A supplier of pressed-steel assemblies needs a fenced spot-welding cell with a six-axis arm. Its operator must load one part while another is being welded. Part A is a pair of sheets. Part B, a formed pressing, follows later; its clamping is completed then.

The buyer's hall is indoors, with weld spatter and forklift traffic. Service staff go in through a door, and anyone shut inside must be able to leave without power.

The maker is a welding-line integrator. Tooling made only for this cell must pay for itself at the volume below, and a few fitters assemble each cell.

| Target or limit | Value |
|---|---|
| Volume | 60 cells a year |
| Works cost | €110,000 or less |
| Part A | two sheets 800 × 570 × 1.5 mm; two 10.2 mm holes, 594 mm apart, 65 mm from the front edge |
| Part A's spots | a row 40 mm inside the rear edge, from 100 to 300 mm right of its middle as the operator sees it |
| Part B | located on two 10.2 mm holes, 920 mm apart |
| Spot position | ±1 mm |
| Electrode force, current | 5 kN, 10 kA |
| Electrode opening | at least 100 mm |
| Load on the arm, welding tool included | 210 kg |
| Last spot on one part to first on the next | 3 s or less |
| Height of the work when loaded or unloaded | 800 to 1,400 mm |
| Floor area with cabinets, doors shut | 6 × 6 m |
| Total mass | 5 t or less |
| Supplies | 400 V three-phase, 250 A; air at 6 bar |
| Guarding | ISO 10218-2; reach distances to ISO 13857 |

The designer's answer:

## Two parts, one arm

Loading must not stop welding, so there are two work places. The arm has 3 s to change between them, and everything must share 6 × 6 m.

| Choice | Taken | Alternative, and why it loses |
|---|---|---|
| Work places | two fixed tables, square to each other | A turntable with two 1.5 × 0.7 m tables back to back sweeps a 2.1 m circle. It needs another guarded drive, and air and signals through a turning joint. The arm only has to swing 58°. |
| Under the cell | units anchored to the floor | A plated skid of 5.3 × 5.1 m in 10 mm steel adds 2.1 t to 4.4 t and breaks the 5 t limit. |
| Shoulder load | spring balancer | A counterweight 0.5 m behind the shoulder would need about 1.3 t for the same help at full lean. |
| Wrist motors | behind the elbow, with shafts through the forearm | Three 11 kg motors at the wrist add 33 × 9.81 × 1.3 = 0.42 kN m to the elbow, and sit in the spatter. |
| Gun drive | electric cylinder | At 6 bar, 5 kN takes the full thrust of a 103 mm air bore, and any dip in the air pressure lowers the weld force. |

## How long the arm must be

The gun hangs from the flange, with its fixed electrode under the sheets. Part A lies at 1,200 mm. The wrist then stands at 1,200 + 1,000 + 235 = 2,435 mm.

At the farthest spot, the wrist is 2,286 mm from the shoulder axis. Links of 1,075 and 1,300 mm (1,280 along, 225 across) give 2,375 mm.

## Holding 210 kg at full stretch

The shoulder leans up to 76°. With the load straight out, 210 × 9.81 × 2.57 = 5.3 kN m. The links add a little over 6 kN m by estimate. That is nearly twice what one 30 N m motor gives through 250:1 at 80 %: 6.0 kN m.

Two nested springs in the balancer pull with about 96 N/mm × 311 mm = 30 kN at full lean. The lever is then 204 mm, so they take off 6.1 kN m. The drive keeps between 5 and 6 kN m there, and about 6 near 40° of lean, where the springs help less.

The elbow needs about 4.8 kN m. A smaller motor might do, but the cost aim decides for one motor size on axes 1 to 3 and a smaller one on axes 4 to 6.

| Axis | Continuous torque at low speed | Top speed | Motor speed (limit 4,000 rpm) |
|---|---|---|---|
| Swivel | 4,700 N m | 95°/s | 3,167 |
| Shoulder | 6,000 N m | 90°/s | 3,750 |
| Elbow | 6,000 N m | 95°/s | 3,958 |
| Roll | 1,410 N m | 120°/s | 3,002 |
| Bend | 1,380 N m | 120°/s | 3,002 |
| Twist | 960 N m | 190°/s | 3,441 |

The wrist speeds are for each axis moving alone. Bend limits how far out the load may sit: 1,380 / (210 × 9.81) = 0.67 m from its axis. Less a little for the wrist's own weight, that is about 0.38 m beyond the flange. Twist allows 960 / (210 × 9.81) = 0.47 m beside the flange's axis. With the arm leaning and stretched out, though, the shoulder has almost nothing left for a centre beyond the flange.

At the forearm's root, the load alone tilts the roll reducer with 2.6 kN m. Wrist and forearm bring this to nearly 4, and the reducer permits 3.9. A crossed roller bearing of 180 × 240 mm therefore takes the moment. Three spacers are ground to the measured gaps: one keeps the two bearings from loading each other, and two nip the roller bearing's rings.

## Hollow castings

The lower arm is a closed box, 276 × 178 mm at 430 mm above the shoulder axis, with 16 mm walls there. Even the full 11.5 kN m over about 0.9 × 10⁶ mm³ is only 13 MPa, so stiffness governs. Ductile iron is stiffer than aluminium, and sand cores form the hollows and reducer seats together. At 60 a year, permanent moulds don't pay.

The castings need draft of at least 1° and about 4 mm of stock on most machined faces.

| Pieces | Material | Process |
|---|---|---|
| Base | cast iron | sand cast, milled |
| Turret, lower arm, elbow, forearm, wrist | ductile iron | sand cast with cores; milled or turned |
| Spur gears | 42CrMo4 | turned, hobbed |
| Long wrist shafts and their stubs | C45 | turned, seats ground |
| Balancer can and springs | S235; spring steel | tube bored and welded; wire coiled |
| Gun side plates | 7075 | cut from plate, drilled |
| Gun jaw | 6061 | cut from plate, milled, tinned |
| Electrode holders; insulators | copper; phenolic laminate | turned |
| Posts, frames, most of the fixtures | S235 | sawn or laser cut, welded |
| Motor covers, desk panel | DC01 | laser cut, bent |

Motors, reducers, mitre gears, transformer, gun cylinder, mesh and cabinets are bought.

## A jaw that carries force and current

The fixed jaw is one 40 mm aluminium plate, 112 mm wide. At its lower tie bolt, a 24 mm hole leaves 88 mm, and 5 kN at a 229 mm lever gives about 18 MPa. The 10 kA make 2.8 A/mm² there. In copper the jaw would weigh about 36 kg instead of 11.

The electrodes open 120 mm. The throat is 168 mm deep, well over the 40 mm that part A needs. Laminate and sleeves insulate both poles from the gun's frame.

## Locating and clamping the sheets

Two air lifts carry part A on 10 mm pins, 594 mm apart. Two slides bring fingers onto the front corners, and a power clamp presses the sheets onto a rest post. Clamp and post stand on the line of the spots, 151 mm left of the middle, so much of that edge's left half can't be welded. Afterwards the lifts raise the work 60 mm, clear of the rest post.

Part B's table has rests at 912 mm, pins 920 mm apart, a clamp, and a fork and horn.

Slide cylinders have 100 mm of stroke for 80 mm of travel. The beds of their rails are faced after welding.

## Hose, leads and overruns

Motor leads rise through an 80 mm bore in the first joint. Those for the elbow hang in a loop that rolls beneath it.

The 52 mm dress hose limits the arm more than the joints do. While it is fitted, safe limits hold swivel to ±90° from a middle heading, and bend to 116° downward. The outermost spot needs 114°.

If axis 1, 2 or 3 overruns, soft aluminium blocks on its steel stop are crushed and then replaced.

## People near the arm

Light curtains close each portal without waiting for a door. Level curtains and floor scanners watch the floor by the tables. A broken curtain vents that station's air, and spring locks hold its cylinders.

The nearest moving fixture piece is 0.73 m behind the upright curtain. At a hand speed of 1.6 m/s, that leaves 0.73 / 1.6 = 0.46 s to stop, less what the curtain's resolution takes.

## Building and servicing it

1. Anchor the floor plate, bolt on the base, and add turret, balancer and lower arm.
2. Add the elbow, then the forearm with its long shafts.
3. Slide on the bench-built wrist; keyed couplings join its shafts, and ten M10 screws hold it. Then close the gear room behind the elbow with the motor plate, and fit the three wrist motors.
4. Fit gun, leads and hose, then fixtures, fence and cabinets.

For service the wrist comes off the same way. The gun comes off below its hanger once its screws are out and its dowels are pulled.

## Check against the brief

| Target | Verdict |
|---|---|
| 60 a year, €110,000 | not costed; two motor sizes, sand castings, cut plate and stock mesh serve it, but the works cost, and whether patterns and core boxes pay for themselves, must be worked out before release |
| Part A and its spots | met; bend has less than 2° left at the outermost spot, and the clamp leaves little room for spots further left |
| Part B's holes | met; pins 920 mm apart |
| ±1 mm | to be tested |
| 5 kN, 10 kA | cylinder rated 5 kN, weld circuit meant for 12 kA; weld to be tested |
| Opening | met, 120 mm |
| 210 kg | not shown; with its centre at the flange, the shoulder needs about 6 kN m by estimate and has 6.0, so the links must be weighed and the sum redone, with a stronger motor or springs if it fails; bend holds a centre up to 0.38 m further out, but the shoulder doesn't with the arm leaning and stretched out; braking to be tested |
| 3 s | to be tested; with an estimated 2,100 kg m², the swing takes 2√(1.01 / 2.24) = 1.3 s; backing out of one part and reaching into the next come on top, and have to be added up first |
| Work height | met, 912 to 1,260 mm |
| Floor area | met, about 5.3 × 5.1 m |
| Mass | met by estimate, 4.4 t |
| Supplies | met; fuses of 32 + 160 + 6 = 198 A and a small 24 V supply on a 250 A inlet; 6 bar |
| Forklifts and spatter | open; the model has no bollards before the fence and cabinets, and no spatter cover on the dress hose; both must be added |
| Leaving without power | met; mechanical lock release and inside grip |
| ISO 10218-2 | to be tested, with the stopping time |
| ISO 13857 | **missed** |

The mesh openings, about 45 mm, pass an arm and call for 850 mm of distance. The balancer's tail comes within about 0.47 m of the back mesh, and the front slides are also too near theirs. Stock mesh saves money, but finer mesh must go in there, and the reach over the 2,075 mm fence must be worked out, before the cell can claim the standard.

The arm can also reach past the fence. Only the controller's safe limits keep it inside.

design.py (build123d, millimetres) builds the pieces and their assembly, and ends with product, the parts list, where each made piece names the folder of its shop programs. Its other words: bodies: what moves as one, the first standing still; joins: how the copies of a body hold; joints: a tree, each at 0 in the pose drawn; stops: copies that meet at the end of a range; loops: pins that close a linkage; couples: gears, screws, belts and cables; springs: their two ends; cables: drawn only; order: each copy with the way it comes from, and how far; show: about six seconds of the product at work; stands: false if it is held, hung or bolted down; mounted: what a wall, door or bench holds; yearly: how many are made in a year; spec: the ratings, loads, sizes and flows of such a product; drives: what moves each axis; tools: tool points with their payload; tolerances: datums, sizes and fits that matter, by piece. Part 1 of 7:

FILE: design.py
import math
from bisect import bisect
from collections import defaultdict, namedtuple
from contextlib import contextmanager
from functools import cache, wraps
from itertools import accumulate
from types import SimpleNamespace

from build123d import *

# ---------------------------------------------------------------- shop standards

PITCH = {3: 0.5, 4: 0.7, 5: 0.8, 6: 1, 8: 1.25, 10: 1.5, 12: 1.75, 16: 2, 20: 2.5}
TAP_DRILL = {3: 2.5, 4: 3.3, 5: 4.2, 6: 5, 8: 6.8, 10: 8.5, 12: 10.2, 16: 14, 20: 17.5}
CLEARANCE = {3: 3.4, 4: 4.5, 5: 5.5, 6: 6.6, 8: 9, 10: 11, 12: 13.5, 16: 17.5, 20: 22}
COUNTERBORE = {4: 8, 5: 10, 6: 11, 8: 15, 10: 18, 12: 20, 16: 26, 20: 34}
KEYS = {17: (5, 5, 3, 2.3), 20: (6, 6, 3.5, 2.8), 24: (8, 7, 4, 3.3), 32: (10, 8, 5, 3.3), 36: (6, 6, 3.5, 2.8), 38: (6, 6, 3.5, 2.8), 58: (8, 7, 4, 3.3), 120: (12, 8, 5, 3.3)}  # width, height, depth in shaft and hub; thin tubes take smaller keys
KEY_PLAY, PILOT_PLAY, RUN_PLAY, PRESS, BUSH_PRESS = 0.04, 0.04, 0.08, 0.02, 0.06
LEAD_IN, BACKLASH, BEND_RADIUS = 0.8, 0.06, 1.5  # backlash in modules, bend radius in thicknesses
DRAFT, LEAST_DRAFT, STOCK, TOOLING_D = 1.5, 1, 4, 16  # of the sand castings

# ---------------------------------------------------------------- arm: axes and pose

PLATE_D, PLATE_T = 1230, 50
SHOULDER_X, SHOULDER_Z, ARM_L, ELBOW_UP, FOREARM_L, WRIST_L = 312, 670, 1075, 225, 1280, 235
HEADING, SWIVEL, LEAN, LIFT, NOD = -45, -8, 9, -15, 96  # the base on the floor, and axes 1, 2, 3 and 5

BASE = Pos(0, 0, PLATE_T) * Rot(0, 0, HEADING)
TURRET = BASE * Rot(0, 0, SWIVEL)
ARM = TURRET * Pos(SHOULDER_X, 0, SHOULDER_Z) * Rot(0, LEAN, 0)
ELBOW = ARM * Pos(0, 0, ARM_L) * Rot(0, LIFT, 0)
FOREARM = ELBOW * Pos(0, 0, ELBOW_UP)
WRIST = FOREARM * Pos(FOREARM_L, 0, 0)
BEND = WRIST * Rot(0, NOD, 0)
GUN = BEND * Pos(WRIST_L, 0, 0) * Rot(0, -90, 0)

# Motors: face at z = 0, shaft toward +z
Motor = namedtuple("Motor", "side stator brake cap pilot circle screw flange shaft reach collar end_screw torque")
LARGE = Motor(side=174, stator=150, brake=42, cap=48, pilot=114.3, circle=200, screw=12, flange=18, shaft=32, reach=62, collar=8, end_screw=10, torque=30)
SMALL = Motor(side=110, stator=150, brake=36, cap=38, pilot=95, circle=130, screw=8, flange=12, shaft=24, reach=50, collar=8, end_screw=8, torque=12)

# Cycloidal reducers: the case's mounting face at z = 0, the output toward +z, and the N m that they permit in starting and stopping, and in tilting
Reducer = namedtuple("Reducer", "flange thick spigot sunk output high pilot bore ratio permits tilting")
RV1 = Reducer(flange=470, thick=85, spigot=408, sunk=6, output=380, high=110, pilot=180, bore=130, ratio=50, permits=12250, tilting=20500)
RV2 = Reducer(flange=325, thick=40, spigot=272, sunk=55, output=236, high=80, pilot=110, bore=50, ratio=250, permits=12250, tilting=11000)
RV3 = Reducer(flange=295, thick=38, spigot=245, sunk=50, output=212, high=75, pilot=LARGE.pilot, bore=50, ratio=250, permits=9300, tilting=7000)
RV4 = Reducer(flange=280, thick=30, spigot=220, sunk=42, output=196, high=65, pilot=90, bore=66, ratio=79, permits=3650, tilting=3900)
RV5 = Reducer(flange=222, thick=16, spigot=182, sunk=34, output=160, high=28, pilot=80, bore=26, ratio=79, permits=3050, tilting=3400)
RV6 = Reducer(flange=184, thick=12, spigot=146, sunk=34, output=124, high=15, pilot=50, bore=32, ratio=71, permits=1500, tilting=2000)
REDUCER_EFFICIENCY, MESH_EFFICIENCY = 0.8, 0.98

# Base
FOOT_BACK, FOOT_FRONT, FOOT_W, FOOT_T = -394, 300, 532, 35
BASE_HOLES = (356, 456)  # spacings of the standard base face
BASE_R, BASE_H, BASE_WALL, DECK_T = 252, 170, 20, 32
SOCKET_W, SOCKET_H, SOCKET_Z, SOCKET_WINDOW = 350, 160, 92, (264, 76)  # the connector box
TUBE_D, TUBE_BORE, TUBE_FLANGE, TUBE_Z = 90, 80, 9, (BASE_H - 15, 392)  # cable tube

# Turret
DRUM_R, DRUM_Z = 258, BASE_H + RV1.high
DRUM_TOP, GEAR_ROOM_TOP = DRUM_Z + 92, DRUM_Z + 65
SWIVEL_MODULE, SWIVEL_TEETH, SWIVEL_GEAR_Z, SWIVEL_GEAR_W = 3, (22, 88), DRUM_Z + 30, 25
SWIVEL_CENTRES = SWIVEL_MODULE * sum(SWIVEL_TEETH) / 2
WALL_Y, BOSS_Y, BOSS_R = (-35, 10), -65, 190
ARCH = (0, DRUM_TOP + 85, 70)  # cable way through the wall
TRUNNION, EAR_R, EAR_Y, EAR_T = (-300, 610), 62, 270, 25
EAR_PAD = (-22, DRUM_Z + 40, 344, 40)
BUTTRESS_RIBS, RIB_T, BUTTRESS_Y, BUTTRESS_Z = [(96, 176), (186, 373)], 40, (-96, 92), (340, 500, 550)  # from the drum to the boss
WALL_BLEND = 22

# Lower arm: rows of (along, back, front, inner, outer, fullness)
ARM_PARTING, HUB_R, HUB_OUT, HUB_FLOOR, HUB_MOUTHS = 190, 162, 262, 32, (264, 230)
HUB_COVER_D, ARM_TOOLING_D = 302, 20
ARM_LOW_Y, ARM_TOP_Y = WALL_Y[1] + RV2.high, 130
ARM_ROWS = [(0, -138, 140, 104, 246, 6), (215, -140, 156, 101, 272, 6), (430, -128, 148, 110, 288, 6), (645, -116, 130, 126, 282, 6), (860, -116, 122, 137, 264, 6), (1075, -130, 130, 144, 246, 6)]
ARM_ROOM = [(0, -104, 106, 130, 226, 4), (215, -122, 138, 120, 252, 5), (430, -112, 132, 126, 272, 5), (645, -100, 114, 142, 266, 5), (860, -96, 102, 162, 246, 4), (1075, -90, 90, 176, 230, 4)]
LUG_REACH, LUG_R, LUG_Y = 205, 42, (158.5, 216)
CLAMP_PADS = [(45, 310, 292), (10, 740, 290)]  # x, z, y of the hose clamps
HARNESS_PADS = [(-30, 420, 294), (-30, 650, 288)]  # the same for the motors' leads
HARNESS_WAY, HARNESS_WAY_D, HARNESS_SEATS = (-45, ARM_L - 190), 40, {"-Y": 141, "+Y": 258}  # they cross the arm under its upper hub, and come out inside the circle that the elbow's cover sweeps

# Balancer: the can's own z runs from its trunnions toward the lug
BALANCER_Y, CAN_D, CAN_WALL, CAN_Z, HEAD_T, NOSE = 140, 245, 8, (-290, 215), 25, (90, 28)
ROD_D, ROD_SUNK, ROD_BUSH, PISTON_T, GUIDE_GROOVE = 40, 6, (44, 40), 22, (226, -18, -3)  # the bush: outside and length; the piston's groove: diameter, from, to
# The three pivots run dry on PTFE fabric, at 24 MPa in the eye and 13 MPa at the trunnions with the springs at their shortest
EYE_BORE, EYE_W, EYE_BALL, EYE_HEAD, EYE_THREAD, EYE_REACH = 30, 37, 50.8, (70, 25), (44, 110), 72  # rod end ISO 12240-4, series K
TRUNNION_D, TRUNNION_ROOT, PIVOT_D, PIVOT_BALL, PIVOT_W = 40, 50, 62, 53, (22, 28)  # spherical plain bearings ISO 12240-1, GE 40: the widths of the outer and the inner ring
LID_FLOOR, JACK_SPOTS, JACK_L, JACK_GAP = (-26, -10), [(0, -60), (0, 60)], 60, 2  # two screws in the lid push the piston on and unload the lug pin; parked, they stand clear of it
Spring = namedtuple("Spring", "d wire coils")
SPRING_GRADE = "51CrV4, 1600 MPa"  # EN 10089; coiled hot, hardened, shot-peened and preset
OUTER_SPRING, INNER_SPRING, SPRING_LONGEST, SPRING_FREE = Spring(220, 24, 7), Spring(168, 18, 10), 455, 577  # wound in opposite hands; together 12 kN with the arm upright, 30 kN at full reach

# Elbow housing and the gears of the wrist, along the forearm from axis 3
ELBOW_BOSS_R, ELBOW_BOSS_Y = 126, (-5, ARM_TOP_Y - RV3.high)
GEARBOX_X, MOTOR_PLATE_T, GEARBOX_R = (70, 190), 20, 143
NECK_Y, NECK_FLANKS, NECK_TOP = (-92, 88), (10, 73.5), 125  # joins the gearbox to the boss; its flanks meet the end stop
NECK_POCKET = (138, 64, 46, 14)  # x, z, diameter and floor; it keeps the neck's walls even
GEARBOX_SHAPE = [(112, 155, 14), (0, 158, 0), (-112, 155, 14), (-172, 40, 14), (-172, -72, 14), (-60, -95.5, 40), (0, -97, 0), (66, -95.3, 40), (112, -40, 40)]
WRIST_MODULE, WRIST_TEETH, WRIST_GEAR_W = 2, (40, 76), 18
WRIST_CENTRES = WRIST_MODULE * sum(WRIST_TEETH) / 2
WRIST_MOTORS = {4: 61, 5: 119, 6: 187.5}  # angles round the forearm
WRIST_GEAR_X = {4: 127, 5: 105, 6: 83}

# Forearm and wrist
ROOT_X, COLLAR_X, COLLAR_R, COLLAR_T, TUBE_R = GEARBOX_X[1] + RV4.high, 945, 108, 25, 76
ROLL_COLLAR_D, ROLL_COLLAR_LAP, ROLL_RING_T = 292, 12, 10
SPACER_T, SPACER_STOCK, ROLL_NIP = 2, 2.5, 0.03  # three fitted spacers set the roll bearing, and both its rings are nipped
CARRIER_PILOT, CARRIER_FLANGE = 96, (124, 10)
BARREL_R, BARREL_Y, NECK_R, WRIST_ROOM_R = (85, RV5.flange / 2), (-74, 84), 56, 45
CHEEK_Y, CHEEK_R, CHEEK_FLOOR, SIDE_ARM_T, GEAR_COVER_T = (-124, -76), (92, 78), -92, 25, 6
CHEEK_TEETH, CHEEK_GEAR_W = (72, 58), 14
CHEEK_CENTRES = WRIST_MODULE * sum(CHEEK_TEETH) / 2
TWIST_X, SIDE_ARM_Y = 196, BARREL_Y[1] + RV5.high
HEAD_NOSE, HEAD_R, SIDE_PAD = 96, 97, (153, 76, 110)  # the pad's place, length and height
Mitre = namedtuple("Mitre", "module teeth face back hub")
MITRE_LARGE, MITRE_SMALL, SHIM = Mitre(2.5, 32, 14, 49, 52), Mitre(2.5, 22, 12, 36, 28), 0.5  # a shim behind the gear sets each pair's backlash
MITRE_SEAT, MITRE_TOE = MITRE_SMALL.back + SHIM, 21  # from the apex
OUTER_TUBE, OUTER_BORE, OUTER_SHAFT, OUTER_END, WHEEL_SEAT, OUTER_HUB = 45, 25, 40, 38, 36, 66
INNER_BAR, INNER_SHAFT = 20, 17
OUTER_JOINT, INNER_JOINT, COUPLING_SEAT = (842, 900), (868, 870), 24  # where the long shafts end and the wrist's stubs begin
BEARINGS = {"6003": (17, 35, 10), "6903": (17, 30, 7), "6908": (40, 62, 12), "NA4912": (60, 85, 26), "RB18025": (180, 240, 25)}
BEARING_SEAT = {kind: (big - PRESS, w) for kind, (_, big, w) in BEARINGS.items()}  # N7
CARTRIDGE_D, CARTRIDGE_PILOT, CARTRIDGE_FLANGE = 60, 64, (90, 6)
FLANGE_D, FLANGE_RECESS, FLANGE_CIRCLE = 186, (110, 6), 160

# End stops of axes 1 to 3, 3 degrees beyond their ranges. Axis 1 turns a full circle, so its stop slides aside first
SWIVEL_DOG, SWIVEL_STOP = (268, 316, 60, 240), (60, 40, 98)  # the turret's dog: from, to, width, underside
STOP_ROD_D, STOP_ROD_PLAY, STOP_ROD_AT, STOP_EARS, STOP_EAR_X = 32, 0.2, (-296, 190), (136, 216, 237), (-350, -258)  # the base's ears: from and to at their foot, and their top
SHOULDER_DOG = (186, 66, 42, 52)  # radius, width, depth, and y of its end
# On the reducers' cases. meets: the dog's angle from the stop's middle when it touches; dog: half its width there; reach: the radius of the blow; screws: of the case's ring
Stop = namedtuple("Stop", "inner outer middle meets dog reach block screws dowels")
STOPS = {RV2: Stop(122, 220, 98, 109, 30, SHOULDER_DOG[0], "Long", 8, (-54, -18, 18, 54)), RV3: Stop(109, 152, 258.75, 32, 0, 121, "Short", 1, (-8.5, 8.5))}
# A soft aluminium block is crushed by an overrun, and is then changed. At full speed with the gun, axis 1 brings 2.9 kJ (33 mm, 158 kN), axis 2 1.9 kJ (25 mm, 113 kN) and axis 3 1.2 kJ (16 mm, 122 kN)
STOP_T, CRUSH_D, CRUSH_L, CRUSH_STUD = 25, 24, {"Long": 56, "Short": 32}, (6, 16)

# Motor covers
COVER_T, STAY_D, STAY_L = 2, 16, 280
TURRET_COVER = [(-112, 470), (-112, 770), (-72, 810), (190, 810), (225, 778), (400, 778), (478, 690), (478, 560)]
TURRET_STAYS = [(-92, 660), (80, 715), (-100, 500)]
ELBOW_COVER = [(118, 0), (118, 172), (-130, 172), (-192, 90), (-192, -360), (-140, -410)]  # toward the lower arm it ends short of the motors' leads
ELBOW_STAYS = [(88, 5), (-10, -58), (-135, 68)]
COVER_W = 195
COVER_CLAMP = (-42, -275)  # inside the elbow's cover; it keeps the pull of the leads' loop off the motors' plugs

# Floor plate and dress hose
EYE_BOLT_CIRCLE, ANCHOR_CIRCLE = (1020, 2, 49), (990, 4)
HOSE_D, HOSE_EYE, WRIST_CLAMP, FOREARM_CLAMP = 52, (48, 0, 38), (92, 0), (640, 86)  # the clamp on the forearm: along, up
PLUG_AT, PLUG_SIZE, HOSE_GLAND_X = (-220, -30, -190), (190, 96, 104), -310  # the transformer's plug, which the hose enters from the side
# The turns from the pose drawn that the hose can follow; the robot controller's safe limits are set to them while it is fitted. Shoulder and elbow keep their whole range
DRESSED = {"swivel": (-90, 90), "roll": (-180, 180), "bend": (-180, 20), "twist": (-90, 60)}
TURRET_CLAMPS = (-130, 690), (30, 170)  # on the wall for the hose, and on the drum for the motors' leads


# ---------------------------------------------------------------- gun: z = 0 on the tool flange

INSULATOR_T, ADAPTER, ADAPTER_BORE, HANGER = 10, (200, 34), 120, (190, 150, 30)
HANGER_Z = -INSULATOR_T - ADAPTER[1]
GUN_PLATE_T, GUN_CHEEK_T, JAW_T = 20, 10, 40
TRANSFORMER_Z = (-400, -100)
GUN_TIES = [(5, -560), (25, -720)]
ELECTRODE_X, SHELF_Z, RAM_END_Z, GUN_STROKE = 230, (-530, -500), -760, 120
HOLDER_L, HOLDER_NOSE, HOLDER_SPIGOT, CAP_L, SHUNT_T = 100, 8, (20, 18), 20, 10
CAP_MOUTH, CAP_TAPER, CAP_DRAW = 12, 1 / 10, 4  # ISO 5821; under the cap there is room to draw tight, and for the puller
RAM_FLANGE, RAM_RECESS, RAM_PILOT, RAM_ADAPTER_T, RAM_INSULATOR_T = (72, 12), (36, 3.5), 75, 32, 5
RAM_FACE_Z = RAM_END_Z + SHUNT_T + RAM_ADAPTER_T + RAM_INSULATOR_T
WATER_FLAT, WATER_PORTS, COOLING_TUBE_Z = 17, (32, 56), 40  # in and out, on the electrode holder
JAW_Z = RAM_END_Z - 2 * (HOLDER_L + CAP_L) - GUN_STROKE

# ---------------------------------------------------------------- cell: u runs along the base's heading, v to its left

CELL = Rot(0, 0, HEADING)
FENCE_H, FENCE_LOW, POST, POST_WALL, POST_FOOT, POST_CAP_T = 2075, 150, 60, 6, (130, 12), 3
POST_R, DOOR_WALL, PANE_T, PANE_HOLES = 9, 4, 5, (450, 1100, 1750)
FRAME, FRAME_WALL, WIRE, MESH_PITCH = 30, 2, 4, 50
BACK_U, SIDE_V, CORNER_U = -1118, 1940, 1469
BAY = {"back": 910, "side": 858, "gate": 818, "short": 691, "portal": 612, "narrow": 286}  # widths between the posts
DOOR_OPENING, DOOR_GAP, DOOR_Z, DOOR_SWING = 771, 10, (170, 2000), 100
POST_HOLES = {"low": 300, "knee": 600, "lock": 1050, "middle": 1300, "high": 1900}
HALF_PANEL_Z, KICK_PANEL_TOP = 1190, 700
PORTAL_W, PORTAL_H, PORTAL_POST, TOP_RAIL = 1920, 2100, 70, (40, 50)
PORTAL_SPAN = PORTAL_W - PORTAL_POST
CORNER_X, CORNER_Y = (CORNER_U - SIDE_V) / math.sqrt(2), -(CORNER_U + SIDE_V) / math.sqrt(2)
PORTAL_X, PORTAL_Y = CORNER_X + PORTAL_SPAN / 2, CORNER_Y - BAY["portal"] - (POST + PORTAL_POST) / 2
DESK_U, DESK_CORNER_V = CORNER_U + PORTAL_SPAN / math.sqrt(2), SIDE_V - PORTAL_SPAN / math.sqrt(2)
DESK_V = DESK_CORNER_V - BAY["narrow"] - POST
DESK_W = 2 * DESK_V - POST
STATIONS = [Pos(PORTAL_X, PORTAL_Y, 0), Pos(-PORTAL_Y, -PORTAL_X, 0) * Rot(0, 0, 90)]  # each portal's middle, +y toward the arm
WING, WING_TILT, WING_ROOT, WING_SPAN = (1170, 120, 4), 35, (155, 2040), 800
CURTAIN, CURTAIN_Z, LEVEL_CURTAIN, TRUNK_L = 40, (100, 1950), (826, 180, 660), 760  # the level curtains' field ends before the fixture; a trunk carries their leads on
START_BOX_Z, STATION_BOX_SHIFT, BEAM_SCREWS_X = (1075, 1215), (-85, -55), 580
DUCT, DUCT_T, DUCT_WAY = (260, 100, 1350), 2, 90
DESK_WINDOW, DESK_SCREEN, DESK_BUTTONS_Z, DESK_PLATES = (1840, 400, 290), (1480, 340, 270), 1250, (1090, 130, 200)  # z of the middle, width, height of each

# Fixtures: z = 0 on the floor under the middle of the table
FIXTURE_Y, TABLE, TABLE_Z = 1017, (1510, 700, 20), 550
TABLE_LEGS, RUNNER_X = [(-320, -10), (320, -10), (-320, 280), (320, 280)], 500
RISER, RISER_AT, TOWER, TOWER_Y = (260, 250, 250), (625, -205), (230, 120, 400), -145
VALVE_CABINET, VALVE_CABINET_AT, VALVE_GLAND_Z = (865, 220, 455), (55, -200), 345
LIFT_X, LIFT_Y, CARRIAGE, CARRIAGE_Z, LIFT_STROKE = 297, -215, (365, 140, 6), (870, 1200), 60
WORK, WORK_Y = (800, 570, 1.5), 5
SLIDE_STROKE, SLIDE_OVERTRAVEL, SLIDE_T, SLIDE_LOW, FINGER_X = 80, 20, 12, {"Short slide": 1100, "Long slide": 960}, 380  # the fingers meet the work's front corners with the overtravel still left in their cylinders
RAIL, RAIL_L, RAIL_X, RAIL_PITCH, RAIL_BED, RAIL_BLOCK = (23, 22), 380, 85, 60, (44, 12), (48, 84, 40)  # a profile rail of size 25
CLAMP_COLUMN, COLUMN, CLAMP_RISER = (-610, 250, 700), 100, (-205, 220)
CRADLE_XS, CRADLE_TOP, CRADLE_STRIP_T, BEAM_Y, BEAM_Z, BEAM_X = (690, 500, -420, -610), 900, 12, -170, 1250, (-480, 730)


# ---------------------------------------------------------------- features

FEATURES, SOLIDS, BUILDING = {}, {}, []
FOOT = (Align.CENTER, Align.CENTER, Align.MIN)
CUT = Mode.SUBTRACT


def piece(make):
    """Builds a piece once and keeps the list of its features; make_x(blank=True) is the piece before it is machined."""
    @wraps(make)
    def built(blank=False):
        if (make, blank) not in SOLIDS:
            BUILDING.append((blank, []))
            SOLIDS[make, blank] = make()
            FEATURES[built] = BUILDING.pop()[1]
        return SOLIDS[make, blank]
    return built


def noted(kind, **sizes):
    """Notes a feature of the piece in hand; true unless only its blank is wanted."""
    blank, features = BUILDING[-1]
    features.append(SimpleNamespace(kind=kind, **sizes))
    return not blank


def facing(way, x=0, y=0, z=0):
    """The plane through a point that looks along +X, -Y and so on. Its own x is the piece's x, or y if it looks along X."""
    normal = [(way[1] == name) * (1 if way[0] == "+" else -1) for name in "XYZ"]
    return Plane((x, y, z), x_dir=(0, 1, 0) if way[1] == "X" else (1, 0, 0), z_dir=normal)


def flipped(at):
    return Plane(at.origin, x_dir=at.x_dir, z_dir=-at.z_dir)


def polar(radius, angle):
    return radius * math.cos(math.radians(angle)), radius * math.sin(math.radians(angle))


def ring(pitch_circle, count, start=0):
    return [polar(pitch_circle / 2, start + 360 * k / count) for k in range(count)]


def grid(xs, ys):
    return [(x, y) for x in xs for y in ys]


def closed(at, corners):
    """A face from corners (entry, middle, exit): arcs through the middles, lines between them."""
    with BuildSketch(at) as sketch:
        with BuildLine():
            for (a, m, b), (following, _, _) in zip(corners, corners[1:] + corners[:1]):
                if (a - b).length > 1e-6:
                    ThreePointArc(a, m, b)
                if (b - following).length > 1e-6:
                    Line(b, following)
        make_face()
    face = sketch.sketch.face()
    return face if face.normal_at().dot(at.z_dir) > 0 else -face


def outline(at, points, r=0):
    """A polygon of (x, y) or (x, y, radius) with rounded corners."""
    spots, corners = [Vector(p[0], p[1]) for p in points], []
    for k, here in enumerate(spots):
        radius = points[k][2] if len(points[k]) > 2 else r
        back, on = (spots[k - 1] - here).normalized(), (spots[(k + 1) % len(spots)] - here).normalized()
        half = math.radians(back.get_angle(on)) / 2
        reach = radius / math.tan(half)
        middle = here + (back + on).normalized() * (radius / math.sin(half) - radius) if radius else here
        corners.append((here + back * reach, middle, here + on * reach))
    return closed(at, corners)


def belt(at, circles):
    """The outline that a belt takes, anticlockwise, round circles (x, y, radius)."""
    leaves = [math.atan2(b[1] - a[1], b[0] - a[0]) - math.acos((a[2] - b[2]) / math.dist(a[:2], b[:2])) for a, b in zip(circles, circles[1:] + circles[:1])]
    corners = []
    for k, (x, y, r) in enumerate(circles):
        wrap = (leaves[k] - leaves[k - 1]) % math.tau
        corners.append(tuple(Vector(x + r * math.cos(t), y + r * math.sin(t)) for t in (leaves[k] - wrap, leaves[k] - wrap / 2, leaves[k])))
    return closed(at, corners)


def oblong(at, w, l, r=0):
    with BuildSketch(at) as sketch:
        if r >= max(w, l) / 2:
            Circle(r)
        elif r >= min(w, l) / 2:
            SlotOverall(max(w, l), min(w, l), rotation=90 * (l > w))
        elif r:
            RectangleRounded(w, l, r)
        else:
            Rectangle(w, l)
    return sketch.sketch


def hexagon(at, flats):
    with BuildSketch(at) as sketch:
        RegularPolygon(flats / 2, 6, major_radius=False)
    return sketch.sketch


def block(x0, x1, y0, y1, z0, z1, mode=Mode.ADD):
    with Locations((x0, y0, z0)):
        Box(x1 - x0, y1 - y0, z1 - z0, align=(Align.MIN,) * 3, mode=mode)


def barrel(d, z0, z1, at=Plane.XY, spots=((0, 0),), mode=Mode.ADD):
    with Locations(*[at.location * Pos(x, y, z0) for x, y in spots]):
        Cylinder(d / 2, z1 - z0, align=FOOT, mode=mode)


def spun(profile, at=Plane.XY, mode=Mode.ADD):
    """A revolve of (r, z) or (r, z, radius) about the plane's normal."""
    revolve(outline(Plane(at.origin, x_dir=at.x_dir, z_dir=-at.y_dir), profile), Axis(at.origin, at.z_dir), mode=mode)


def turned(outside, inside=(), edge=0.5):
    """A turned body about Z from steps (diameter, from, to), outside and inside, with every outer corner chamfered. A taper has its last diameter as a fourth size."""
    low, high = outside[0][1], outside[-1][2]
    ends = lambda steps: [p for d, z0, z1, *taper in steps for p in ((d / 2, z0), ((taper[0] if taper else d) / 2, z1))]
    loop = ends(outside) + ends(inside or [(0, low, high)])[::-1]
    profile = []
    for k, (r, z) in enumerate(loop):
        back, on = (Vector(*loop[k - 1]) - Vector(r, z)), (Vector(*loop[(k + 1) % len(loop)]) - Vector(r, z))
        if r and edge and back.cross(on).Z < 0:
            size = min(edge, back.length / 2.5, on.length / 2.5)
            profile += [(round(r + v.X * size, 4), round(z + v.Y * size, 4)) for v in (back.normalized(), on.normalized())]
        else:
            profile.append((r, z))
    noted("turned", profile=profile)
    spun(profile)


def drafted(face, low, high, edge=0):
    """A cast wall or boss that leans in from the parting, on which the face lies, to both sides."""
    with BuildPart(mode=Mode.PRIVATE) as wall:
        for amount, side in ((high, face), (-low, -face)):
            if amount:
                extrude(side, amount, taper=DRAFT)
        if edge:
            ends = wall.faces().filter_by(Axis((0, 0, 0), face.normal_at())).sort_by(Axis((0, 0, 0), face.normal_at()))
            fillet([e for f, amount in ((ends[0], low), (ends[-1], high)) if amount for e in f.edges()], edge)
    add(wall.part)


def roof(at, reach=700):
    """Gives draft to a cast face that stands along the pull (the plane's y): cuts away all beyond a low ridge along the plane's x."""
    fall = reach * math.tan(math.radians(LEAST_DRAFT))
    section = outline(Plane(at.origin, x_dir=at.y_dir, z_dir=at.x_dir), [(-reach, -fall), (0, 0), (reach, -fall), (reach, 40), (-reach, 40)])
    extrude(section, reach, both=True, mode=CUT)


def spigot(d):
    """The diameter that slides into a pilot bore."""
    return round(d - PILOT_PLAY - d / 2000, 2)


def faced(at, w, l, above=12):
    """An open face, milled flat over w by l."""
    if noted("face", at=at, w=w, l=l, above=above):
        extrude(oblong(at, w, l), above, mode=CUT)


def bored(at, d, depth, above=0, core=0, fit=False, size=None):
    """A milled bore of diameter d, or with size a pocket whose corners have that diameter. core: what is open already. A fit has a lead-in."""
    w, l = size or (d, d)
    if noted("bore", at=at, d=d, w=w, l=l, depth=depth, above=above, core=core, fit=fit):
        extrude(oblong(at.offset(-depth), w, l, d / 2), depth + above, mode=CUT)
        if fit:
            spun([(0, min(above, 2)), (0, -LEAD_IN), (d / 2, -LEAD_IN), (d / 2 + LEAD_IN + min(above, 2), min(above, 2))], at, CUT)


def back_faced(at, d, over, width=10):
    """The back of a flange, cut true outside diameter d; over: the flange's diameter. The plane looks toward the flange."""
    if noted("back", at=at, d=d, over=over, width=width):
        spun([(d / 2, 0), (d / 2, -width), (over / 2 + 20, -width), (over / 2 + 20, 0)], at, CUT)


def necked(at, d, length, over):
    """An end turned down to diameter d, with a lead-in; over: the diameter of its shoulder."""
    if noted("neck", at=at, d=d, length=length, over=over):
        spun([(d / 2 - LEAD_IN, 0), (d / 2, -LEAD_IN), (d / 2, -length), (over / 2 + 20, -length), (over / 2 + 20, 0)], at, CUT)


def grooved(d, z0, z1, over):
    """A groove round a turned body of diameter over, down to diameter d."""
    if noted("groove", d=d, z0=z0, z1=z1):
        spun([(d / 2, z0), (over / 2 + 1, z0), (over / 2 + 1, z1), (d / 2, z1)], mode=CUT)


def drilled(at, spots, d, depth, above=0, flat=False, through=True, ream=False):
    if noted("drill", at=at, spots=spots, d=d, depth=depth, above=above, flat=flat, through=through, ream=ream):
        barrel(d, -depth, above, at, spots, CUT)


def tooling_holes(at, spots, d, depth, above=0, through=True):
    """Holes that are drilled first and hold a piece down while it is milled; a blind one ends in the drill's cone."""
    if noted("tooling", at=at, spots=spots, d=d, depth=depth, above=above, through=through):
        barrel(d, -depth, above, at, spots, CUT)
        if not through:
            with Locations(*[at.location * Pos(x, y, -depth - 0.3 * d) for x, y in spots]):
                Cone(0, d / 2, 0.3 * d, align=FOOT, mode=CUT)


def tapped(at, spots, size, depth, through=False, fine=0):
    """Threads at their major diameter; a blind one is drilled three pitches deeper. fine: the pitch, if it isn't the coarse one."""
    pitch, core = (fine, size - fine) if fine else (PITCH[size], TAP_DRILL[size])
    under = 0 if through else 3 * pitch
    if noted("tap", at=at, spots=spots, d=size, pitch=pitch, fine=fine, core=core, depth=depth, under=under, through=through):
        barrel(size, -depth, 0, at, spots, CUT)
        if under:
            barrel(core, -depth - under, 0, at, spots, CUT)


def gauge_hole(at):
    """With an axis at zero, such holes in its two links take the mastering gauge's pins"""
    drilled(at, [(0, 0)], 6, 10, above=4, through=False, ream=True)


def keyway(d, z0, z1):
    """A DIN 6885 keyway through a hub, toward +X."""
    w, _, _, hub = KEYS[d]
    if noted("keyway", w=w + KEY_PLAY, to=d / 2 + hub, z0=z0, z1=z1):
        block(0, d / 2 + hub, -(w + KEY_PLAY) / 2, (w + KEY_PLAY) / 2, z0, z1, CUT)


def key_seat(d, z, length):
    """A DIN 6885 seat in a shaft about Z, toward +X."""
    w, _, deep, _ = KEYS[d]
    bored(facing("+X", d / 2, 0, z), w, deep, above=0.5, size=(w, length))


def fitted_key(d, z, length):
    """The key that a bought shaft comes with."""
    w, h, deep, _ = KEYS[d]
    extrude(oblong(facing("+X", d / 2 - deep, 0, z), w, length, w / 2), h)


def toothed(module, teeth, z0, z1):
    """Involute teeth of 20 degrees cut into a blank; a tooth stands on +X."""
    if not noted("teeth", module=module, teeth=teeth, z0=z0, z1=z1):
        return
    pitch, angle = module * teeth / 2, math.radians(20)
    base, root, tip = pitch * math.cos(angle), pitch - 1.25 * module, pitch + module + 0.2
    involute = lambda r: math.tan(a := math.acos(min(base / r, 1))) - a
    gap = lambda r: math.degrees((math.pi * module / 2 + BACKLASH * module) / (2 * pitch) + involute(r) - involute(pitch))
    low = max(base, pitch - 0.85 * module)
    foot = math.degrees(0.1 * module / root)
    with BuildSketch(Plane.XY.offset(z0)) as gaps:
        with BuildLine():
            for side in (1, -1):
                ThreePointArc(*[polar(r, side * gap(r)) for r in (low, (low + tip) / 2 - 0.1 * module, tip)])
                ThreePointArc(polar(low, side * gap(low)), polar(root + 0.14 * module, side * (0.8 * gap(low))), polar(root, side * foot))
            Line(polar(root, foot), polar(root, -foot))
            Polyline(polar(tip, gap(tip)), (tip + 1, 0), polar(tip, -gap(tip)))
        make_face()
    extrude([Rot(0, 0, (k + 0.5) * 360 / teeth) * gaps.sketch.face() for k in range(teeth)], z1 - z0, dir=(0, 0, 1), mode=CUT)


def sawn(kind, length, mitres=(0, 0), **section):
    """A length of bar or tube along Z from 0; a mitre leans about Y."""
    noted("sawn", length=length, mitres=mitres, section={"type": kind, **section})
    w = section.get("w") or section.get("d") or section["af"]
    h, r = section.get("h", w), w / 2 if "d" in section else section.get("r", 0)
    start = Plane.XY.offset(-w)
    extrude(hexagon(start, w) if kind == "hex" else oblong(start, w, h, r), length + 2 * w)
    if wall := section.get("wall"):
        extrude(oblong(start, w - 2 * wall, h - 2 * wall, max(r - wall, 0)), length + 2 * w, mode=CUT)
    for z, mitre, keep in ((0, mitres[0], Keep.TOP), (length, mitres[1], Keep.BOTTOM)):
        split(bisect_by=Plane((0, 0, z), z_dir=(-math.tan(math.radians(mitre)), 0, 1)), keep=keep)


def plate(face, t, windows=()):
    """A flat piece cut from plate, from the face along its normal."""
    noted("sheet", t=t, on=face.face().center(), up=face.face().normal_at())
    extrude(face, t)
    for window in windows:
        extrude(window, t, both=True, mode=CUT)


def folded(at, path, t, width, base=0):
    """A strip bent along a path of corners on the plane, with its thickness to the left, and its width along the normal."""
    spots = [Vector(*p) for p in path]
    ways = [(b - a).normalized() for a, b in zip(spots, spots[1:])]
    lefts = [Vector(-w.Y, w.X) for w in ways]
    right, left = [path[0]], [tuple(spots[0] + lefts[0] * t)[:2]]
    for k in range(1, len(path) - 1):
        inward = ways[k - 1].cross(ways[k]).Z > 0
        shift = (lefts[k - 1] + lefts[k]) * (t / (1 + lefts[k - 1].dot(lefts[k])))
        right.append((*path[k], (BEND_RADIUS + inward) * t))
        left.append((*tuple(spots[k] + shift)[:2], (BEND_RADIUS + (not inward)) * t))
    noted("sheet", t=t, on=at.from_local_coords((spots[base] + spots[base + 1]) / 2 + Vector(0, 0, width / 2)), up=at.from_local_coords(lefts[base]) - at.origin)
    extrude(outline(at, right + [path[-1], tuple(spots[-1] + lefts[-1] * t)[:2]] + left[::-1]), width)


class Bolts:
    """A pattern of screws. The plane is the joint face and looks toward the heads; grip is what they clamp."""

    def __init__(self, at, spots, size, length, grip, head="Screw"):
        self.at, self.spots, self.size, self.length, self.grip, self.head = at, spots, size, length, grip, head

    def moved(self, place):
        return Bolts(Plane(place * self.at.location), self.spots, self.size, self.length, self.grip, self.head)

    def clear(self, sunk=0):
        """Clearance holes, under counterbores or spot faces if sunk."""
        if sunk:
            drilled(self.at.offset(self.grip), self.spots, COUNTERBORE[self.size], 0, above=sunk, flat=True, through=False)
        drilled(self.at.offset(self.grip), self.spots, CLEARANCE[self.size], self.grip)

    def cut(self):
        """Clearance holes that are cut with the blank."""
        barrel(CLEARANCE[self.size], -0.01, self.grip + 0.01, self.at, self.spots, CUT)

    def tap(self, through=0):
        tapped(self.at, self.spots, self.size, through or self.length - self.grip + 2 * PITCH[self.size], bool(through))


class Dowels:
    """A pattern of pins. The plane is the joint face and looks toward the piece that is put on, into which they reach by proud."""

    def __init__(self, at, spots, d, length, proud):
        self.at, self.spots, self.d, self.length, self.proud = at, spots, d, length, proud

    def moved(self, place):
        return Dowels(Plane(place * self.at.location), self.spots, self.d, self.length, self.proud)

    def seat(self):
        drilled(self.at, self.spots, self.d, self.length - self.proud + 3, through=False, ream=True)

    def through(self, t):
        drilled(self.at.offset(t), self.spots, self.d, t, ream=True)


# Smooth bodies through rows (x, y0, y1, z0, z1, fullness), parted at the height mid.

def section(x, y0, y1, z0, z1, n, mid):
    y, half, edges = (y0 + y1) / 2, (y1 - y0) / 2, []
    for high in (z1 - mid, z0 - mid):
        lean = math.tan(math.radians(DRAFT)) * abs(high)
        turns = [k * math.pi / 400 for k in range(401)]
        rise = [abs(math.sin(t)) ** (2 / n) if 0 < k < 400 else 0 for k, t in enumerate(turns)]
        fine = [Vector(x, y + (half - lean * r) * math.copysign(abs(math.cos(t)) ** (2 / n), math.cos(t)), mid + high * r) for t, r in zip(turns, rise)]
        run = [0, *accumulate((b - a).length for a, b in zip(fine, fine[1:]))]
        spots = [(bisect(run, s := run[-1] * k / 20) - 1, s) for k in range(1, 20)]
        points = [fine[0], *(fine[i] + (fine[i + 1] - fine[i]) * ((s - run[i]) / (run[i + 1] - run[i])) for i, s in spots), fine[-1]]
        ways = [Vector(0, -lean, way * high).normalized() * (run[-1] / 20) for way in (1, -1)]
        edges.append(Edge.make_spline(points, ways, parameters=list(range(21)), scale=False))
    return Wire(edges)


def flowing(rows, mid, at):
    return Solid.make_loft([at * section(*row, mid) for row in rows])


# ---------------------------------------------------------------- arm: where the units sit, and their screws

def mount(way, x=0, y=0, z=0):
    return facing(way, x, y, z).location


def motor_bolts(m):
    return Bolts(facing("-Z"), ring(m.circle, 4, 45), m.screw, {12: 35, 8: 25}[m.screw], m.flange)


RV1_AT, MOTOR1_AT = mount("-Z", z=DRUM_Z), mount("-Z", 0, -SWIVEL_CENTRES, DRUM_TOP)  # in the turret
RV2_AT, MOTOR2_AT = mount("+Y", SHOULDER_X, WALL_Y[1], SHOULDER_Z), mount("+Y", SHOULDER_X, BOSS_Y, SHOULDER_Z)
RV3_AT, MOTOR3_AT = mount("-Y", 0, ARM_TOP_Y, 0), mount("+Y", 0, ELBOW_BOSS_Y[0], 0)  # about axis 3
RV4_AT, RV5_AT, RV6_AT = mount("+X", GEARBOX_X[1]), mount("+Y", 0, BARREL_Y[1], 0), mount("+X", TWIST_X)
MOTOR_FACE_X = GEARBOX_X[0] - MOTOR_PLATE_T
WRIST_MOTOR_AT = {axis: mount("+X", MOTOR_FACE_X, *polar(WRIST_CENTRES, angle)) for axis, angle in WRIST_MOTORS.items()}

# The reducers' screws are class 12.9; by friction alone each ring holds about twice the permitted torque
ROLL_BEARING_Z = (RV4.high, RV4.high + BEARINGS["RB18025"][2])
STOP_RINGS = {RV2: (300, 20), RV3: (271, 16)}  # circle and count; longer screws of the ring hold each end stop down, and dowels key it to the case


def stop_ring(r, under):
    (circle, count), stop = STOP_RINGS[r], STOPS[r]
    spots = ring(circle, count, stop.middle - 180 * (stop.screws - 1) / count)
    return spots[:stop.screws] if under else spots[stop.screws:]


STOP_BOLTS = {r: Bolts(Plane.XY, stop_ring(r, True), 12, 90, r.thick + STOP_T) for r in STOPS}
STOP_DOWELS = {r: Dowels(Plane.XY.offset(r.thick), [polar(STOP_RINGS[r][0] / 2, stop.middle + a) for a in stop.dowels], 12, 50, STOP_T) for r, stop in STOPS.items()}
STOP_DOWEL_PLAY = 0.5  # in the stop, so that it goes onto any case; the dowels bear before the screws' shanks do
CASE_BOLTS = {
    RV1: Bolts(facing("-Z"), [polar(220, a) for a in (30, 45, 60, 75, 90, 105, 120, 135, 150, 210, 225, 315, 330)], 12, 60, 40),
    RV2: Bolts(Plane.XY, stop_ring(RV2, False), 12, 60, RV2.thick),
    RV3: Bolts(Plane.XY, stop_ring(RV3, False), 12, 45, RV3.thick - 12),
    RV4: Bolts(Plane.XY, ring(260, 12, 15), 10, 120, ROLL_BEARING_Z[1] + ROLL_RING_T),
    RV5: Bolts(Plane.XY, ring(201, 12, 15), 10, 35, RV5.thick),
    RV6: Bolts(Plane.XY, ring(166, 12), 8, 20, 5.5)}
OUTPUT_BOLTS = {
    RV1: Bolts(Plane.XY.offset(RV1.high), ring(320, 12), 16, 55, DECK_T - 2),
    RV2: Bolts(Plane.XY.offset(RV2.high), ring(200, 18), 16, 55, HUB_FLOOR - 2),
    RV3: Bolts(Plane.XY.offset(RV3.high), [polar(88, a + b) for a in range(0, 360, 90) for b in (-30, -10, 10, 30)], 16, 65, 42),
    RV4: Bolts(facing("-Z", z=RV4.high), ring(150, 12, 15), 12, 110, 92),
    RV5: Bolts(Plane.XY.offset(RV5.high), ring(124, 12, 15), 12, 30, 12),
    RV6: Bolts(Plane.XY.offset(RV6.high), ring(90, 12), 10, 25, 8)}
BASE_BOLTS = Bolts(Plane.XY, [(sx * a / 2, sy * b / 2) for a, b in (BASE_HOLES, BASE_HOLES[::-1]) for sx, sy in grid((1, -1), (1, -1))], 20, 60, FOOT_T - 2)
SOCKET_BOLTS = Bolts(Plane(Pos(FOOT_BACK, 0, -STOCK) * Rot(0, DRAFT, 0) * mount("-X", z=SOCKET_Z + STOCK)), grid((-146, 146), (-48, 48)), 6, 16, 6)
TUBE_BOLTS = Bolts(Plane.XY.offset(TUBE_Z[0]), ring(152, 3), 5, 10, 4)
EAR_BOLTS = Bolts(facing("+Y", EAR_PAD[0], EAR_Y, EAR_PAD[1]), grid((-152, -116, -80, 80, 116, 152), (0,)), 16, 50, EAR_T)
EAR_DOWELS = Dowels(EAR_BOLTS.at, grid((-40, 40), (0,)), 16, 50, EAR_T)
HUB_BOLTS = Bolts(Plane.XY, ring(286, 4, 45), 6, 12, 3, "Button screw")
PLATE_BOLTS = Bolts(facing("-X", GEARBOX_X[0]), [(0, -128), (-124, -96), (-153, -50), (-62, 81), (55, 79), (99, 25), (99, -32)], 8, 25, 11)
PLATE_DOWELS = Dowels(PLATE_BOLTS.at, [(-116, -76), (80, 56)], 8, 30, 16)  # they set the wrist gears' centres
COLLAR_BOLTS = Bolts(facing("-X", COLLAR_X), ring(186, 10), 10, 40, COLLAR_T)
SIDE_BOLTS = Bolts(facing("+Y", SIDE_PAD[0], SIDE_ARM_Y, 0), grid((-24, 24), (-42, -14, 14, 42)), 12, 30, 12)
SIDE_DOWELS = Dowels(SIDE_BOLTS.at, grid((0,), (-40, 40)), 12, 40, 22)
FLANGE_DOWEL = Dowels(Plane.XY.offset(WRIST_L - TWIST_X), [(FLANGE_CIRCLE / 2, 0)], 10, 20, 6)
CHEEK_BOLTS = Bolts(facing("-Y", 0, CHEEK_Y[0], 0), [polar(84.5, a) for a in (90, 150, 210, 270)] + [(CHEEK_CENTRES + x, y) for x, y in (polar(70.5, a) for a in (-100, -45, 45, 100))], 5, 16, GEAR_COVER_T)
CAP_BOLTS = Bolts(facing("-Y", 0, CHEEK_Y[0] - GEAR_COVER_T, 0), ring(120, 3), 5, 10, 4)
CARTRIDGE_BOLTS = Bolts(Plane.XY.offset(-CHEEK_FLOOR), ring(77, 4, 45), 6, 16, CARTRIDGE_FLANGE[1])
CLAMP_BOLT = Bolts(Plane.XY, [(0, 0)], 8, 20, 10)
COVER_CLAMP_BOLT = Bolts(facing("-Z"), [(0, 0)], 8, 20, COVER_T, "Button screw")
HARNESS_GROMMETS = [facing(way, HARNESS_WAY[0], y, HARNESS_WAY[1]) for way, y in HARNESS_SEATS.items()]
GEARBOX_TOP = Vector(0, *GEARBOX_SHAPE[1][:2]), Vector(0, *GEARBOX_SHAPE[0][:2])
HOSE_BOX_AT = Pos(114, 0, ELBOW_UP) * Plane(sum(GEARBOX_TOP, Vector()) / 2, x_dir=(1, 0, 0), z_dir=Vector(1, 0, 0).cross(GEARBOX_TOP[1] - GEARBOX_TOP[0])).location
HOSE_GLAND = (HOSE_GLAND_X, PLUG_AT[1] + PLUG_SIZE[1] / 2, PLUG_AT[2])
HOSE_BOX_BOLTS, HOSE_BOX_WAY, HOSE_BOX_L = Bolts(Plane.XY, grid((-28,), (-36, 36)), 8, 20, 10), Pos(80, 10, 66) * Rot(0, 0, -50), 190
# Screws of the arm and gun go in with thread locker, and the faces round a grease room with liquid gasket
WRIST_BLANKS = grid((-30, 30), (-46, 46))  # tooling holes, plugged for good
# Plugs to fill and drain the gear rooms, all in reach from outside
TURRET_PLUGS, GEARBOX_PLUGS, CHEEK_PLUGS = grid((-120, 120), (120,)), grid((25,), (-15, 62)), grid((CHEEK_CENTRES,), (-45, 45))
TURRET_DRAIN = facing("+X", DRUM_R, 70, DRUM_Z + 14)
WRIST_PLUGS = [facing(way, 0, -20, side * (BARREL_R[0] + 1)) for way, side in (("+Z", 1), ("-Z", -1))]
HEAD_PLUGS = [facing(way, CHEEK_CENTRES + 14, 0, side * 88) for way, side in (("+Z", 1), ("-Z", -1))]
STOP_ROD_SCREW = facing("+Z", STOP_ROD_AT[0], (STOP_EARS[0] + STOP_EARS[1]) / 2, STOP_EARS[2])
TURRET_CLAMP_AT = mount("-Y", TURRET_CLAMPS[0][0], WALL_Y[0], TURRET_CLAMPS[0][1]) * Rot(0, 0, 90), Pos(*TURRET_CLAMPS[1], DRUM_TOP)
TURRET_TOP = Plane.XY.offset(DRUM_TOP + 6)
LUG_ANGLE = math.degrees(math.atan2(TRUNNION[1] - SHOULDER_Z, TRUNNION[0] - SHOULDER_X))  # in line with the trunnions when the arm is upright
LUG = polar(LUG_REACH, LUG_ANGLE)
ARM_SHAPE = Plane((0, 0, 0), x_dir=(0, 0, 1), z_dir=(0, 1, 0))


def seat(reducer, place, core, above=0):
    """The pilot bore and the tapped ring that take a reducer's case."""
    bored(Plane(place), reducer.spigot, reducer.sunk + 1, core=core, fit=True, above=above)
    CASE_BOLTS[reducer].moved(place).tap()
    if reducer in STOPS:
        STOP_BOLTS[reducer].moved(place).tap()


def pivot_seat(at, through):
    """For a trunnion's bearing, with a shoulder behind its outer ring."""
    bored(at, PIVOT_D - PRESS, PIVOT_W[0], fit=True)
    bored(at.offset(-PIVOT_W[0]), PIVOT_D - 6, through - PIVOT_W[0])


# ---------------------------------------------------------------- arm: castings

def socket_box(wall):
    """The connector box in plan; it narrows between the base's bolts."""
    half = SOCKET_W / 2 - 1.4 * wall
    side = [(FOOT_BACK + wall, half, 14), (FOOT_BACK + 94, half, 60), (FOOT_BACK + 190, half - 48, 60), (FOOT_BACK + 250, half - 48, 14)]
    return outline(Plane.XY.offset(-STOCK), [(x, -y, r) for x, y, r in side] + side[::-1])


def base_shape():
    lean = math.tan(math.radians(3)) * BASE_H
    with BuildPart() as part:
        drafted(outline(Plane.XY.offset(-STOCK), [(FOOT_BACK + 10, -210), (-270, -FOOT_W / 2), (FOOT_FRONT, -FOOT_W / 2), (FOOT_FRONT, FOOT_W / 2), (-270, FOOT_W / 2), (FOOT_BACK + 10, 210)], 30), 0, FOOT_T + STOCK, 5)
        spun([(0, 0), (BASE_R + 9, 0), (BASE_R + 8, FOOT_T), (BASE_R, FOOT_T + 10), (BASE_R - lean, BASE_H - 14, 12), (RV1.output / 2 + 14, BASE_H - 8, 8), (RV1.output / 2 + 8, BASE_H + STOCK), (0, BASE_H + STOCK)])
        drafted(socket_box(0), 0, SOCKET_H, 8)
        for side in (-1, 1):
            drafted(oblong(facing("+Z", sum(STOP_EAR_X) / 2, side * STOP_ROD_SCREW.origin.Y, 0), STOP_EAR_X[1] - STOP_EAR_X[0], STOP_EARS[1] - STOP_EARS[0], 14).face(), 0, STOP_EARS[2], 1)
    return part.part


def base_core():
    with BuildPart() as room:
        spun([(0, -60), (BASE_R - BASE_WALL - 3, -60), (BASE_R - BASE_WALL, -STOCK), (BASE_R - BASE_WALL - 12, BASE_H - DECK_T, 16), (60, BASE_H - DECK_T, 5), (54, BASE_H + 50), (0, BASE_H + 50)])
        drafted(socket_box(16), 0, BASE_H - DECK_T - 6, 8)
        extrude(oblong(SOCKET_BOLTS.at.offset(-30), *SOCKET_WINDOW, 15), 30)
    return room.part

@piece
def make_base():
    with BuildPart() as part:
        add(base_shape())
        add(base_core(), mode=CUT)
        faced(facing("-Z", (FOOT_BACK + FOOT_FRONT) / 2), FOOT_FRONT - FOOT_BACK + 30, FOOT_W + 10, 6)
        faced(facing("+Z", z=BASE_H), RV1.output + 30, RV1.output + 30, 6)
        bored(facing("+Z", z=BASE_H), RV1.pilot, BASE_H - TUBE_Z[0], core=100, fit=True)
        TUBE_BOLTS.tap()
        OUTPUT_BOLTS[RV1].moved(RV1_AT).clear(sunk=4)
        BASE_BOLTS.clear(sunk=14)
        SOCKET_BOLTS.tap()
        for way, side in (("+Y", 1), ("-Y", -1)):
            drilled(facing(way, STOP_ROD_AT[0], side * STOP_EARS[1], STOP_ROD_AT[1]), [(0, 0)], STOP_ROD_D, STOP_EARS[1] - STOP_EARS[0])
        tapped(STOP_ROD_SCREW, [(0, 0)], 8, STOP_EARS[2] - STOP_ROD_AT[1] - STOP_ROD_D / 2 + 1, through=True)
        gauge_hole(facing("-Y", 0, 7 - BASE_R, BASE_H - 40))
    return part.part


def buttress():
    """Two ribs carry the shoulder's boss, and widen toward the drum on both sides of the wall."""
    (near, far), (foot, flush, top) = BUTTRESS_Y, BUTTRESS_Z
    with BuildPart(mode=Mode.PRIVATE) as part:
        for low, high in BUTTRESS_RIBS:
            wide = RIB_T * math.hypot(high - low, top - foot) / (top - foot)
            drafted(outline(facing("-Y"), [(low, foot), (low + wide, foot), (high + wide, top), (high, top)]), -far, -near)
        section = [(near, DRUM_Z), (far, DRUM_Z), (far, DRUM_TOP + 8, 10), (WALL_Y[1] - 4, flush), (WALL_Y[0], top + 20), (BOSS_Y + 4, flush), (near, DRUM_TOP + 8, 10)]
        extrude(outline(facing("+X"), section), 2 * SHOULDER_X, mode=Mode.INTERSECT)
    return part.part


def turret_shape():
    parting = facing("-Y")
    rise = DRUM_R * math.tan(math.radians(LEAST_DRAFT))
    with BuildPart() as part:
        spun([(0, DRUM_Z - 20), (DRUM_R, DRUM_Z - 20), (DRUM_R, DRUM_TOP + 20), (0, DRUM_TOP + 20)])
        roof(facing("+Z", z=DRUM_TOP + 1.3 + rise))
        roof(facing("-Z", z=DRUM_Z - 1.3 - rise))
        drafted(outline(parting, [(-235, DRUM_Z + 40, 10), (225, DRUM_Z + 40, 10), (SHOULDER_X + 120, SHOULDER_Z - 140, 20), (SHOULDER_X, SHOULDER_Z + 168, 20), (TRUNNION[0], TRUNNION[1] + 50, 20), (TRUNNION[0] - 20, TRUNNION[1] - 40, 20)]), -WALL_Y[1] + 2, -WALL_Y[0] + 2, 7)
        drafted(oblong(facing("-Y", SHOULDER_X, 0, SHOULDER_Z), 2 * BOSS_R, 2 * BOSS_R, BOSS_R).face(), -WALL_Y[1] - STOCK, -BOSS_Y + STOCK, 7)
        drafted(oblong(facing("-Y", TRUNNION[0], 0, TRUNNION[1]), 2 * EAR_R, 2 * EAR_R, EAR_R).face(), -WALL_Y[1] - STOCK, -WALL_Y[0] + 10, 7)
        drafted(oblong(facing("+Y", EAR_PAD[0], 0, EAR_PAD[1]), EAR_PAD[2] + 14, EAR_PAD[3] + 14, 20).face(), 0, EAR_Y + STOCK, 5)
        add(buttress())
        foot = [(WALL_Y[0] - WALL_BLEND, DRUM_TOP), (WALL_Y[1] + WALL_BLEND, DRUM_TOP), (WALL_Y[1] - 4, DRUM_TOP + WALL_BLEND + 12), (WALL_Y[0], DRUM_TOP + WALL_BLEND + 8)]
        extrude(outline(facing("+X", -DRUM_R + 22), foot), DRUM_R - 22 - ARCH[2] - 24)
        dog_from, dog_to, dog_w, dog_z = SWIVEL_DOG
        drafted(outline(parting, [(DRUM_R - 20, DRUM_Z + 3), (dog_from, DRUM_Z + 3), (dog_from, dog_z - STOCK), (dog_to, dog_z - STOCK), (dog_to, DRUM_Z + 40, 20), (DRUM_R - 20, DRUM_TOP - 4)], 6), -dog_w / 2, dog_w / 2, 3)
        spun([(0, -50), (ARCH[2] + 3, -50), (ARCH[2], 0), (ARCH[2] + 3, 50), (0, 50)], facing("-Y", ARCH[0], 0, ARCH[1]), CUT)
    return part.part


def turret_cores():
    """The gear room under the floor, and the shoulder reducer's seat, each with its prints."""
    with BuildPart() as room:
        spun([(0, DRUM_Z - 110), (RV1.spigot / 2 - 3, DRUM_Z - 110), (RV1.spigot / 2 - 3, GEAR_ROOM_TOP - 3, 4), (0, GEAR_ROOM_TOP - 3)])
    with BuildPart() as shoulder:
        spun([(0, 60), (RV2.spigot / 2 - STOCK, 60), (RV2.spigot / 2 - STOCK, 3 - RV2.sunk, 5), (LARGE.pilot / 2 - STOCK, 3 - RV2.sunk), (LARGE.pilot / 2 - STOCK, -120), (0, -120)], Plane(RV2_AT))
    return [room.part, shoulder.part]


@piece
def make_turret():
    with BuildPart() as part:
        add(turret_shape())
        add(turret_cores(), mode=CUT)
        under = Plane(RV1_AT)
        tooling_holes(facing("-Y", 0, WALL_Y[0] - 2, 0), [(-200, 600), (-170, 480), (-110, 430), (-40, 580), (60, 640), (20, 720)], 9, WALL_Y[1] - WALL_Y[0] + 1, 1)
        tooling_holes(under, [(x, -y) for x, y in CASE_BOLTS[RV1].spots], TOOLING_D, 10, 8, through=False)
        bored(facing("-Z", (SWIVEL_DOG[0] + SWIVEL_DOG[1]) / 2, 0, SWIVEL_DOG[3]), 22, 0, above=7, size=(SWIVEL_DOG[2], SWIVEL_DOG[2] + 12))
        bored(under, 2 * DRUM_R + 6, 0, above=6, core=RV1.spigot - 2 * STOCK)
        bored(under, RV1.spigot, GEAR_ROOM_TOP - DRUM_Z, core=RV1.spigot - 3 * STOCK, fit=True)
        bored(facing("-Z", z=GEAR_ROOM_TOP), RV1.spigot - 2 * STOCK, 0, above=STOCK)
        bored(facing("-Z", z=GEAR_ROOM_TOP), TUBE_D + 20, DRUM_TOP + 30 - GEAR_ROOM_TOP, fit=True)
        bored(facing("-Z", 0, -SWIVEL_CENTRES, GEAR_ROOM_TOP), LARGE.pilot, DRUM_TOP + 12 - GEAR_ROOM_TOP, above=GEAR_ROOM_TOP - DRUM_Z)
        bored(flipped(Plane(MOTOR1_AT)), 24, 0, above=10, size=(LARGE.side + 6, LARGE.side + 6))
        motor_bolts(LARGE).moved(MOTOR1_AT).tap()
        CASE_BOLTS[RV1].moved(RV1_AT).clear(sunk=DRUM_TOP + 10 - DRUM_Z - CASE_BOLTS[RV1].grip)
        bored(Plane(RV2_AT), 2 * BOSS_R + 6, 0, above=15, core=RV2.spigot - 2 * STOCK)
        seat(RV2, RV2_AT, core=RV2.spigot - 4 * STOCK)
        bored(Plane(RV2_AT).offset(-RV2.sunk - 1), RV2.spigot - 3 * STOCK, 0, above=STOCK + 1, core=LARGE.pilot - 2 * STOCK)
        bored(Plane(RV2_AT).offset(-RV2.sunk - 1), LARGE.pilot, WALL_Y[1] - BOSS_Y - RV2.sunk + STOCK, core=LARGE.pilot - 2 * STOCK, fit=True)
        bored(flipped(Plane(MOTOR2_AT)), 2 * BOSS_R + 6, 0, above=STOCK + 2, core=LARGE.pilot)
        motor_bolts(LARGE).moved(MOTOR2_AT).tap(through=-BOSS_Y + WALL_Y[1] - RV2.sunk - 1)
        ear = facing("+Y", TRUNNION[0], WALL_Y[1], TRUNNION[1])
        bored(ear, 2 * EAR_R + 10, 0, above=6)
        pivot_seat(ear, WALL_Y[1] - WALL_Y[0] + 12)
        faced(EAR_BOLTS.at, EAR_PAD[2] + 20, EAR_PAD[3] + 20, 6)
        EAR_BOLTS.tap()
        EAR_DOWELS.seat()
        drilled(TURRET_TOP, TURRET_PLUGS, TAP_DRILL[10], TURRET_TOP.origin.Z - GEAR_ROOM_TOP)
        tapped(TURRET_TOP, TURRET_PLUGS, 10, 16)
        drilled(facing("-Y", 0, WALL_Y[0], 0), TURRET_STAYS, STAY_D + 4, 0, above=4, flat=True, through=False)
        tapped(facing("-Y", 0, WALL_Y[0], 0), TURRET_STAYS, 8, 15)
        for at, size in zip(TURRET_CLAMP_AT, ((50, 100), (100, 50))):
            seat_at = (at * Pos(26, 0, 0)).position
            bored(facing("+Z" if size[0] > size[1] else "-Y", *seat_at), 22, 0, above=6, size=size)
            CLAMP_BOLT.moved(at).tap()
        drilled(TURRET_DRAIN, [(0, 0)], TAP_DRILL[10], DRUM_R - RV1.spigot / 2 + 16)
        tapped(TURRET_DRAIN, [(0, 0)], 10, 26)
        gauge_hole(facing("-Y", 0, -DRUM_R, DRUM_Z + 20))
        gauge_hole(facing("+X", SHOULDER_X + BOSS_R, -20, SHOULDER_Z))
    return part.part


def lower_arm_shape():
    with BuildPart() as part:
        add(flowing(ARM_ROWS, ARM_PARTING, ARM_SHAPE))
        for z, inner in ((0, ARM_LOW_Y), (ARM_L, ARM_TOP_Y)):
            lean = math.tan(math.radians(DRAFT))
            low, high = inner - STOCK - ARM_PARTING, HUB_OUT + STOCK - ARM_PARTING
            spun([(0, low), (HUB_R + low * lean, low, 6), (HUB_R, 0), (HUB_R - high * lean, high, 18), (0, high)], facing("+Y", 0, ARM_PARTING, z) if not z else Plane((0, ARM_PARTING, z), x_dir=(0, 0, 1), z_dir=(0, 1, 0)))
        drafted(belt(facing("-Y", 0, ARM_PARTING, 0), [(*LUG, LUG_R), (-70, -12, 84)]), ARM_PARTING - LUG_Y[1] - STOCK, ARM_PARTING - LUG_Y[0] + 2.5, 6)
        drafted(oblong(facing("-Y", 0, ARM_PARTING, SHOULDER_DOG[0]), *SHOULDER_DOG[1:3], 8).face(), 0, ARM_PARTING - SHOULDER_DOG[3], 3)
        for x, z, y in CLAMP_PADS + HARNESS_PADS:
            spun([(0, -28), (34, -28), (26, 3, 3), (0, 3)], facing("+Y", x, y, z))
    return part.part


def lower_arm_core():
    with BuildPart() as core:
        add(flowing(ARM_ROOM, ARM_PARTING + 12, ARM_SHAPE))
        floor, mouth, wide = ARM_LOW_Y + HUB_FLOOR, HUB_MOUTHS[0] / 2, HUB_R - 24
        spun([(0, ARM_LOW_Y - 50), (RV2.pilot / 2 - STOCK, ARM_LOW_Y - 50), (RV2.pilot / 2 - STOCK, floor), (wide, floor, 8), (wide, HUB_OUT - 36), (mouth, HUB_OUT - 24), (mouth, HUB_OUT + 60), (0, HUB_OUT + 60)], facing("+Y"))
        mouth, wide = HUB_MOUTHS[1] / 2, RV3.spigot / 2 - STOCK
        spun([(0, ARM_TOP_Y - 50), (wide, ARM_TOP_Y - 50), (wide, HUB_OUT - 22), (mouth, HUB_OUT - 14), (mouth, HUB_OUT + 60), (0, HUB_OUT + 60)], facing("+Y", z=ARM_L))
    return core.part
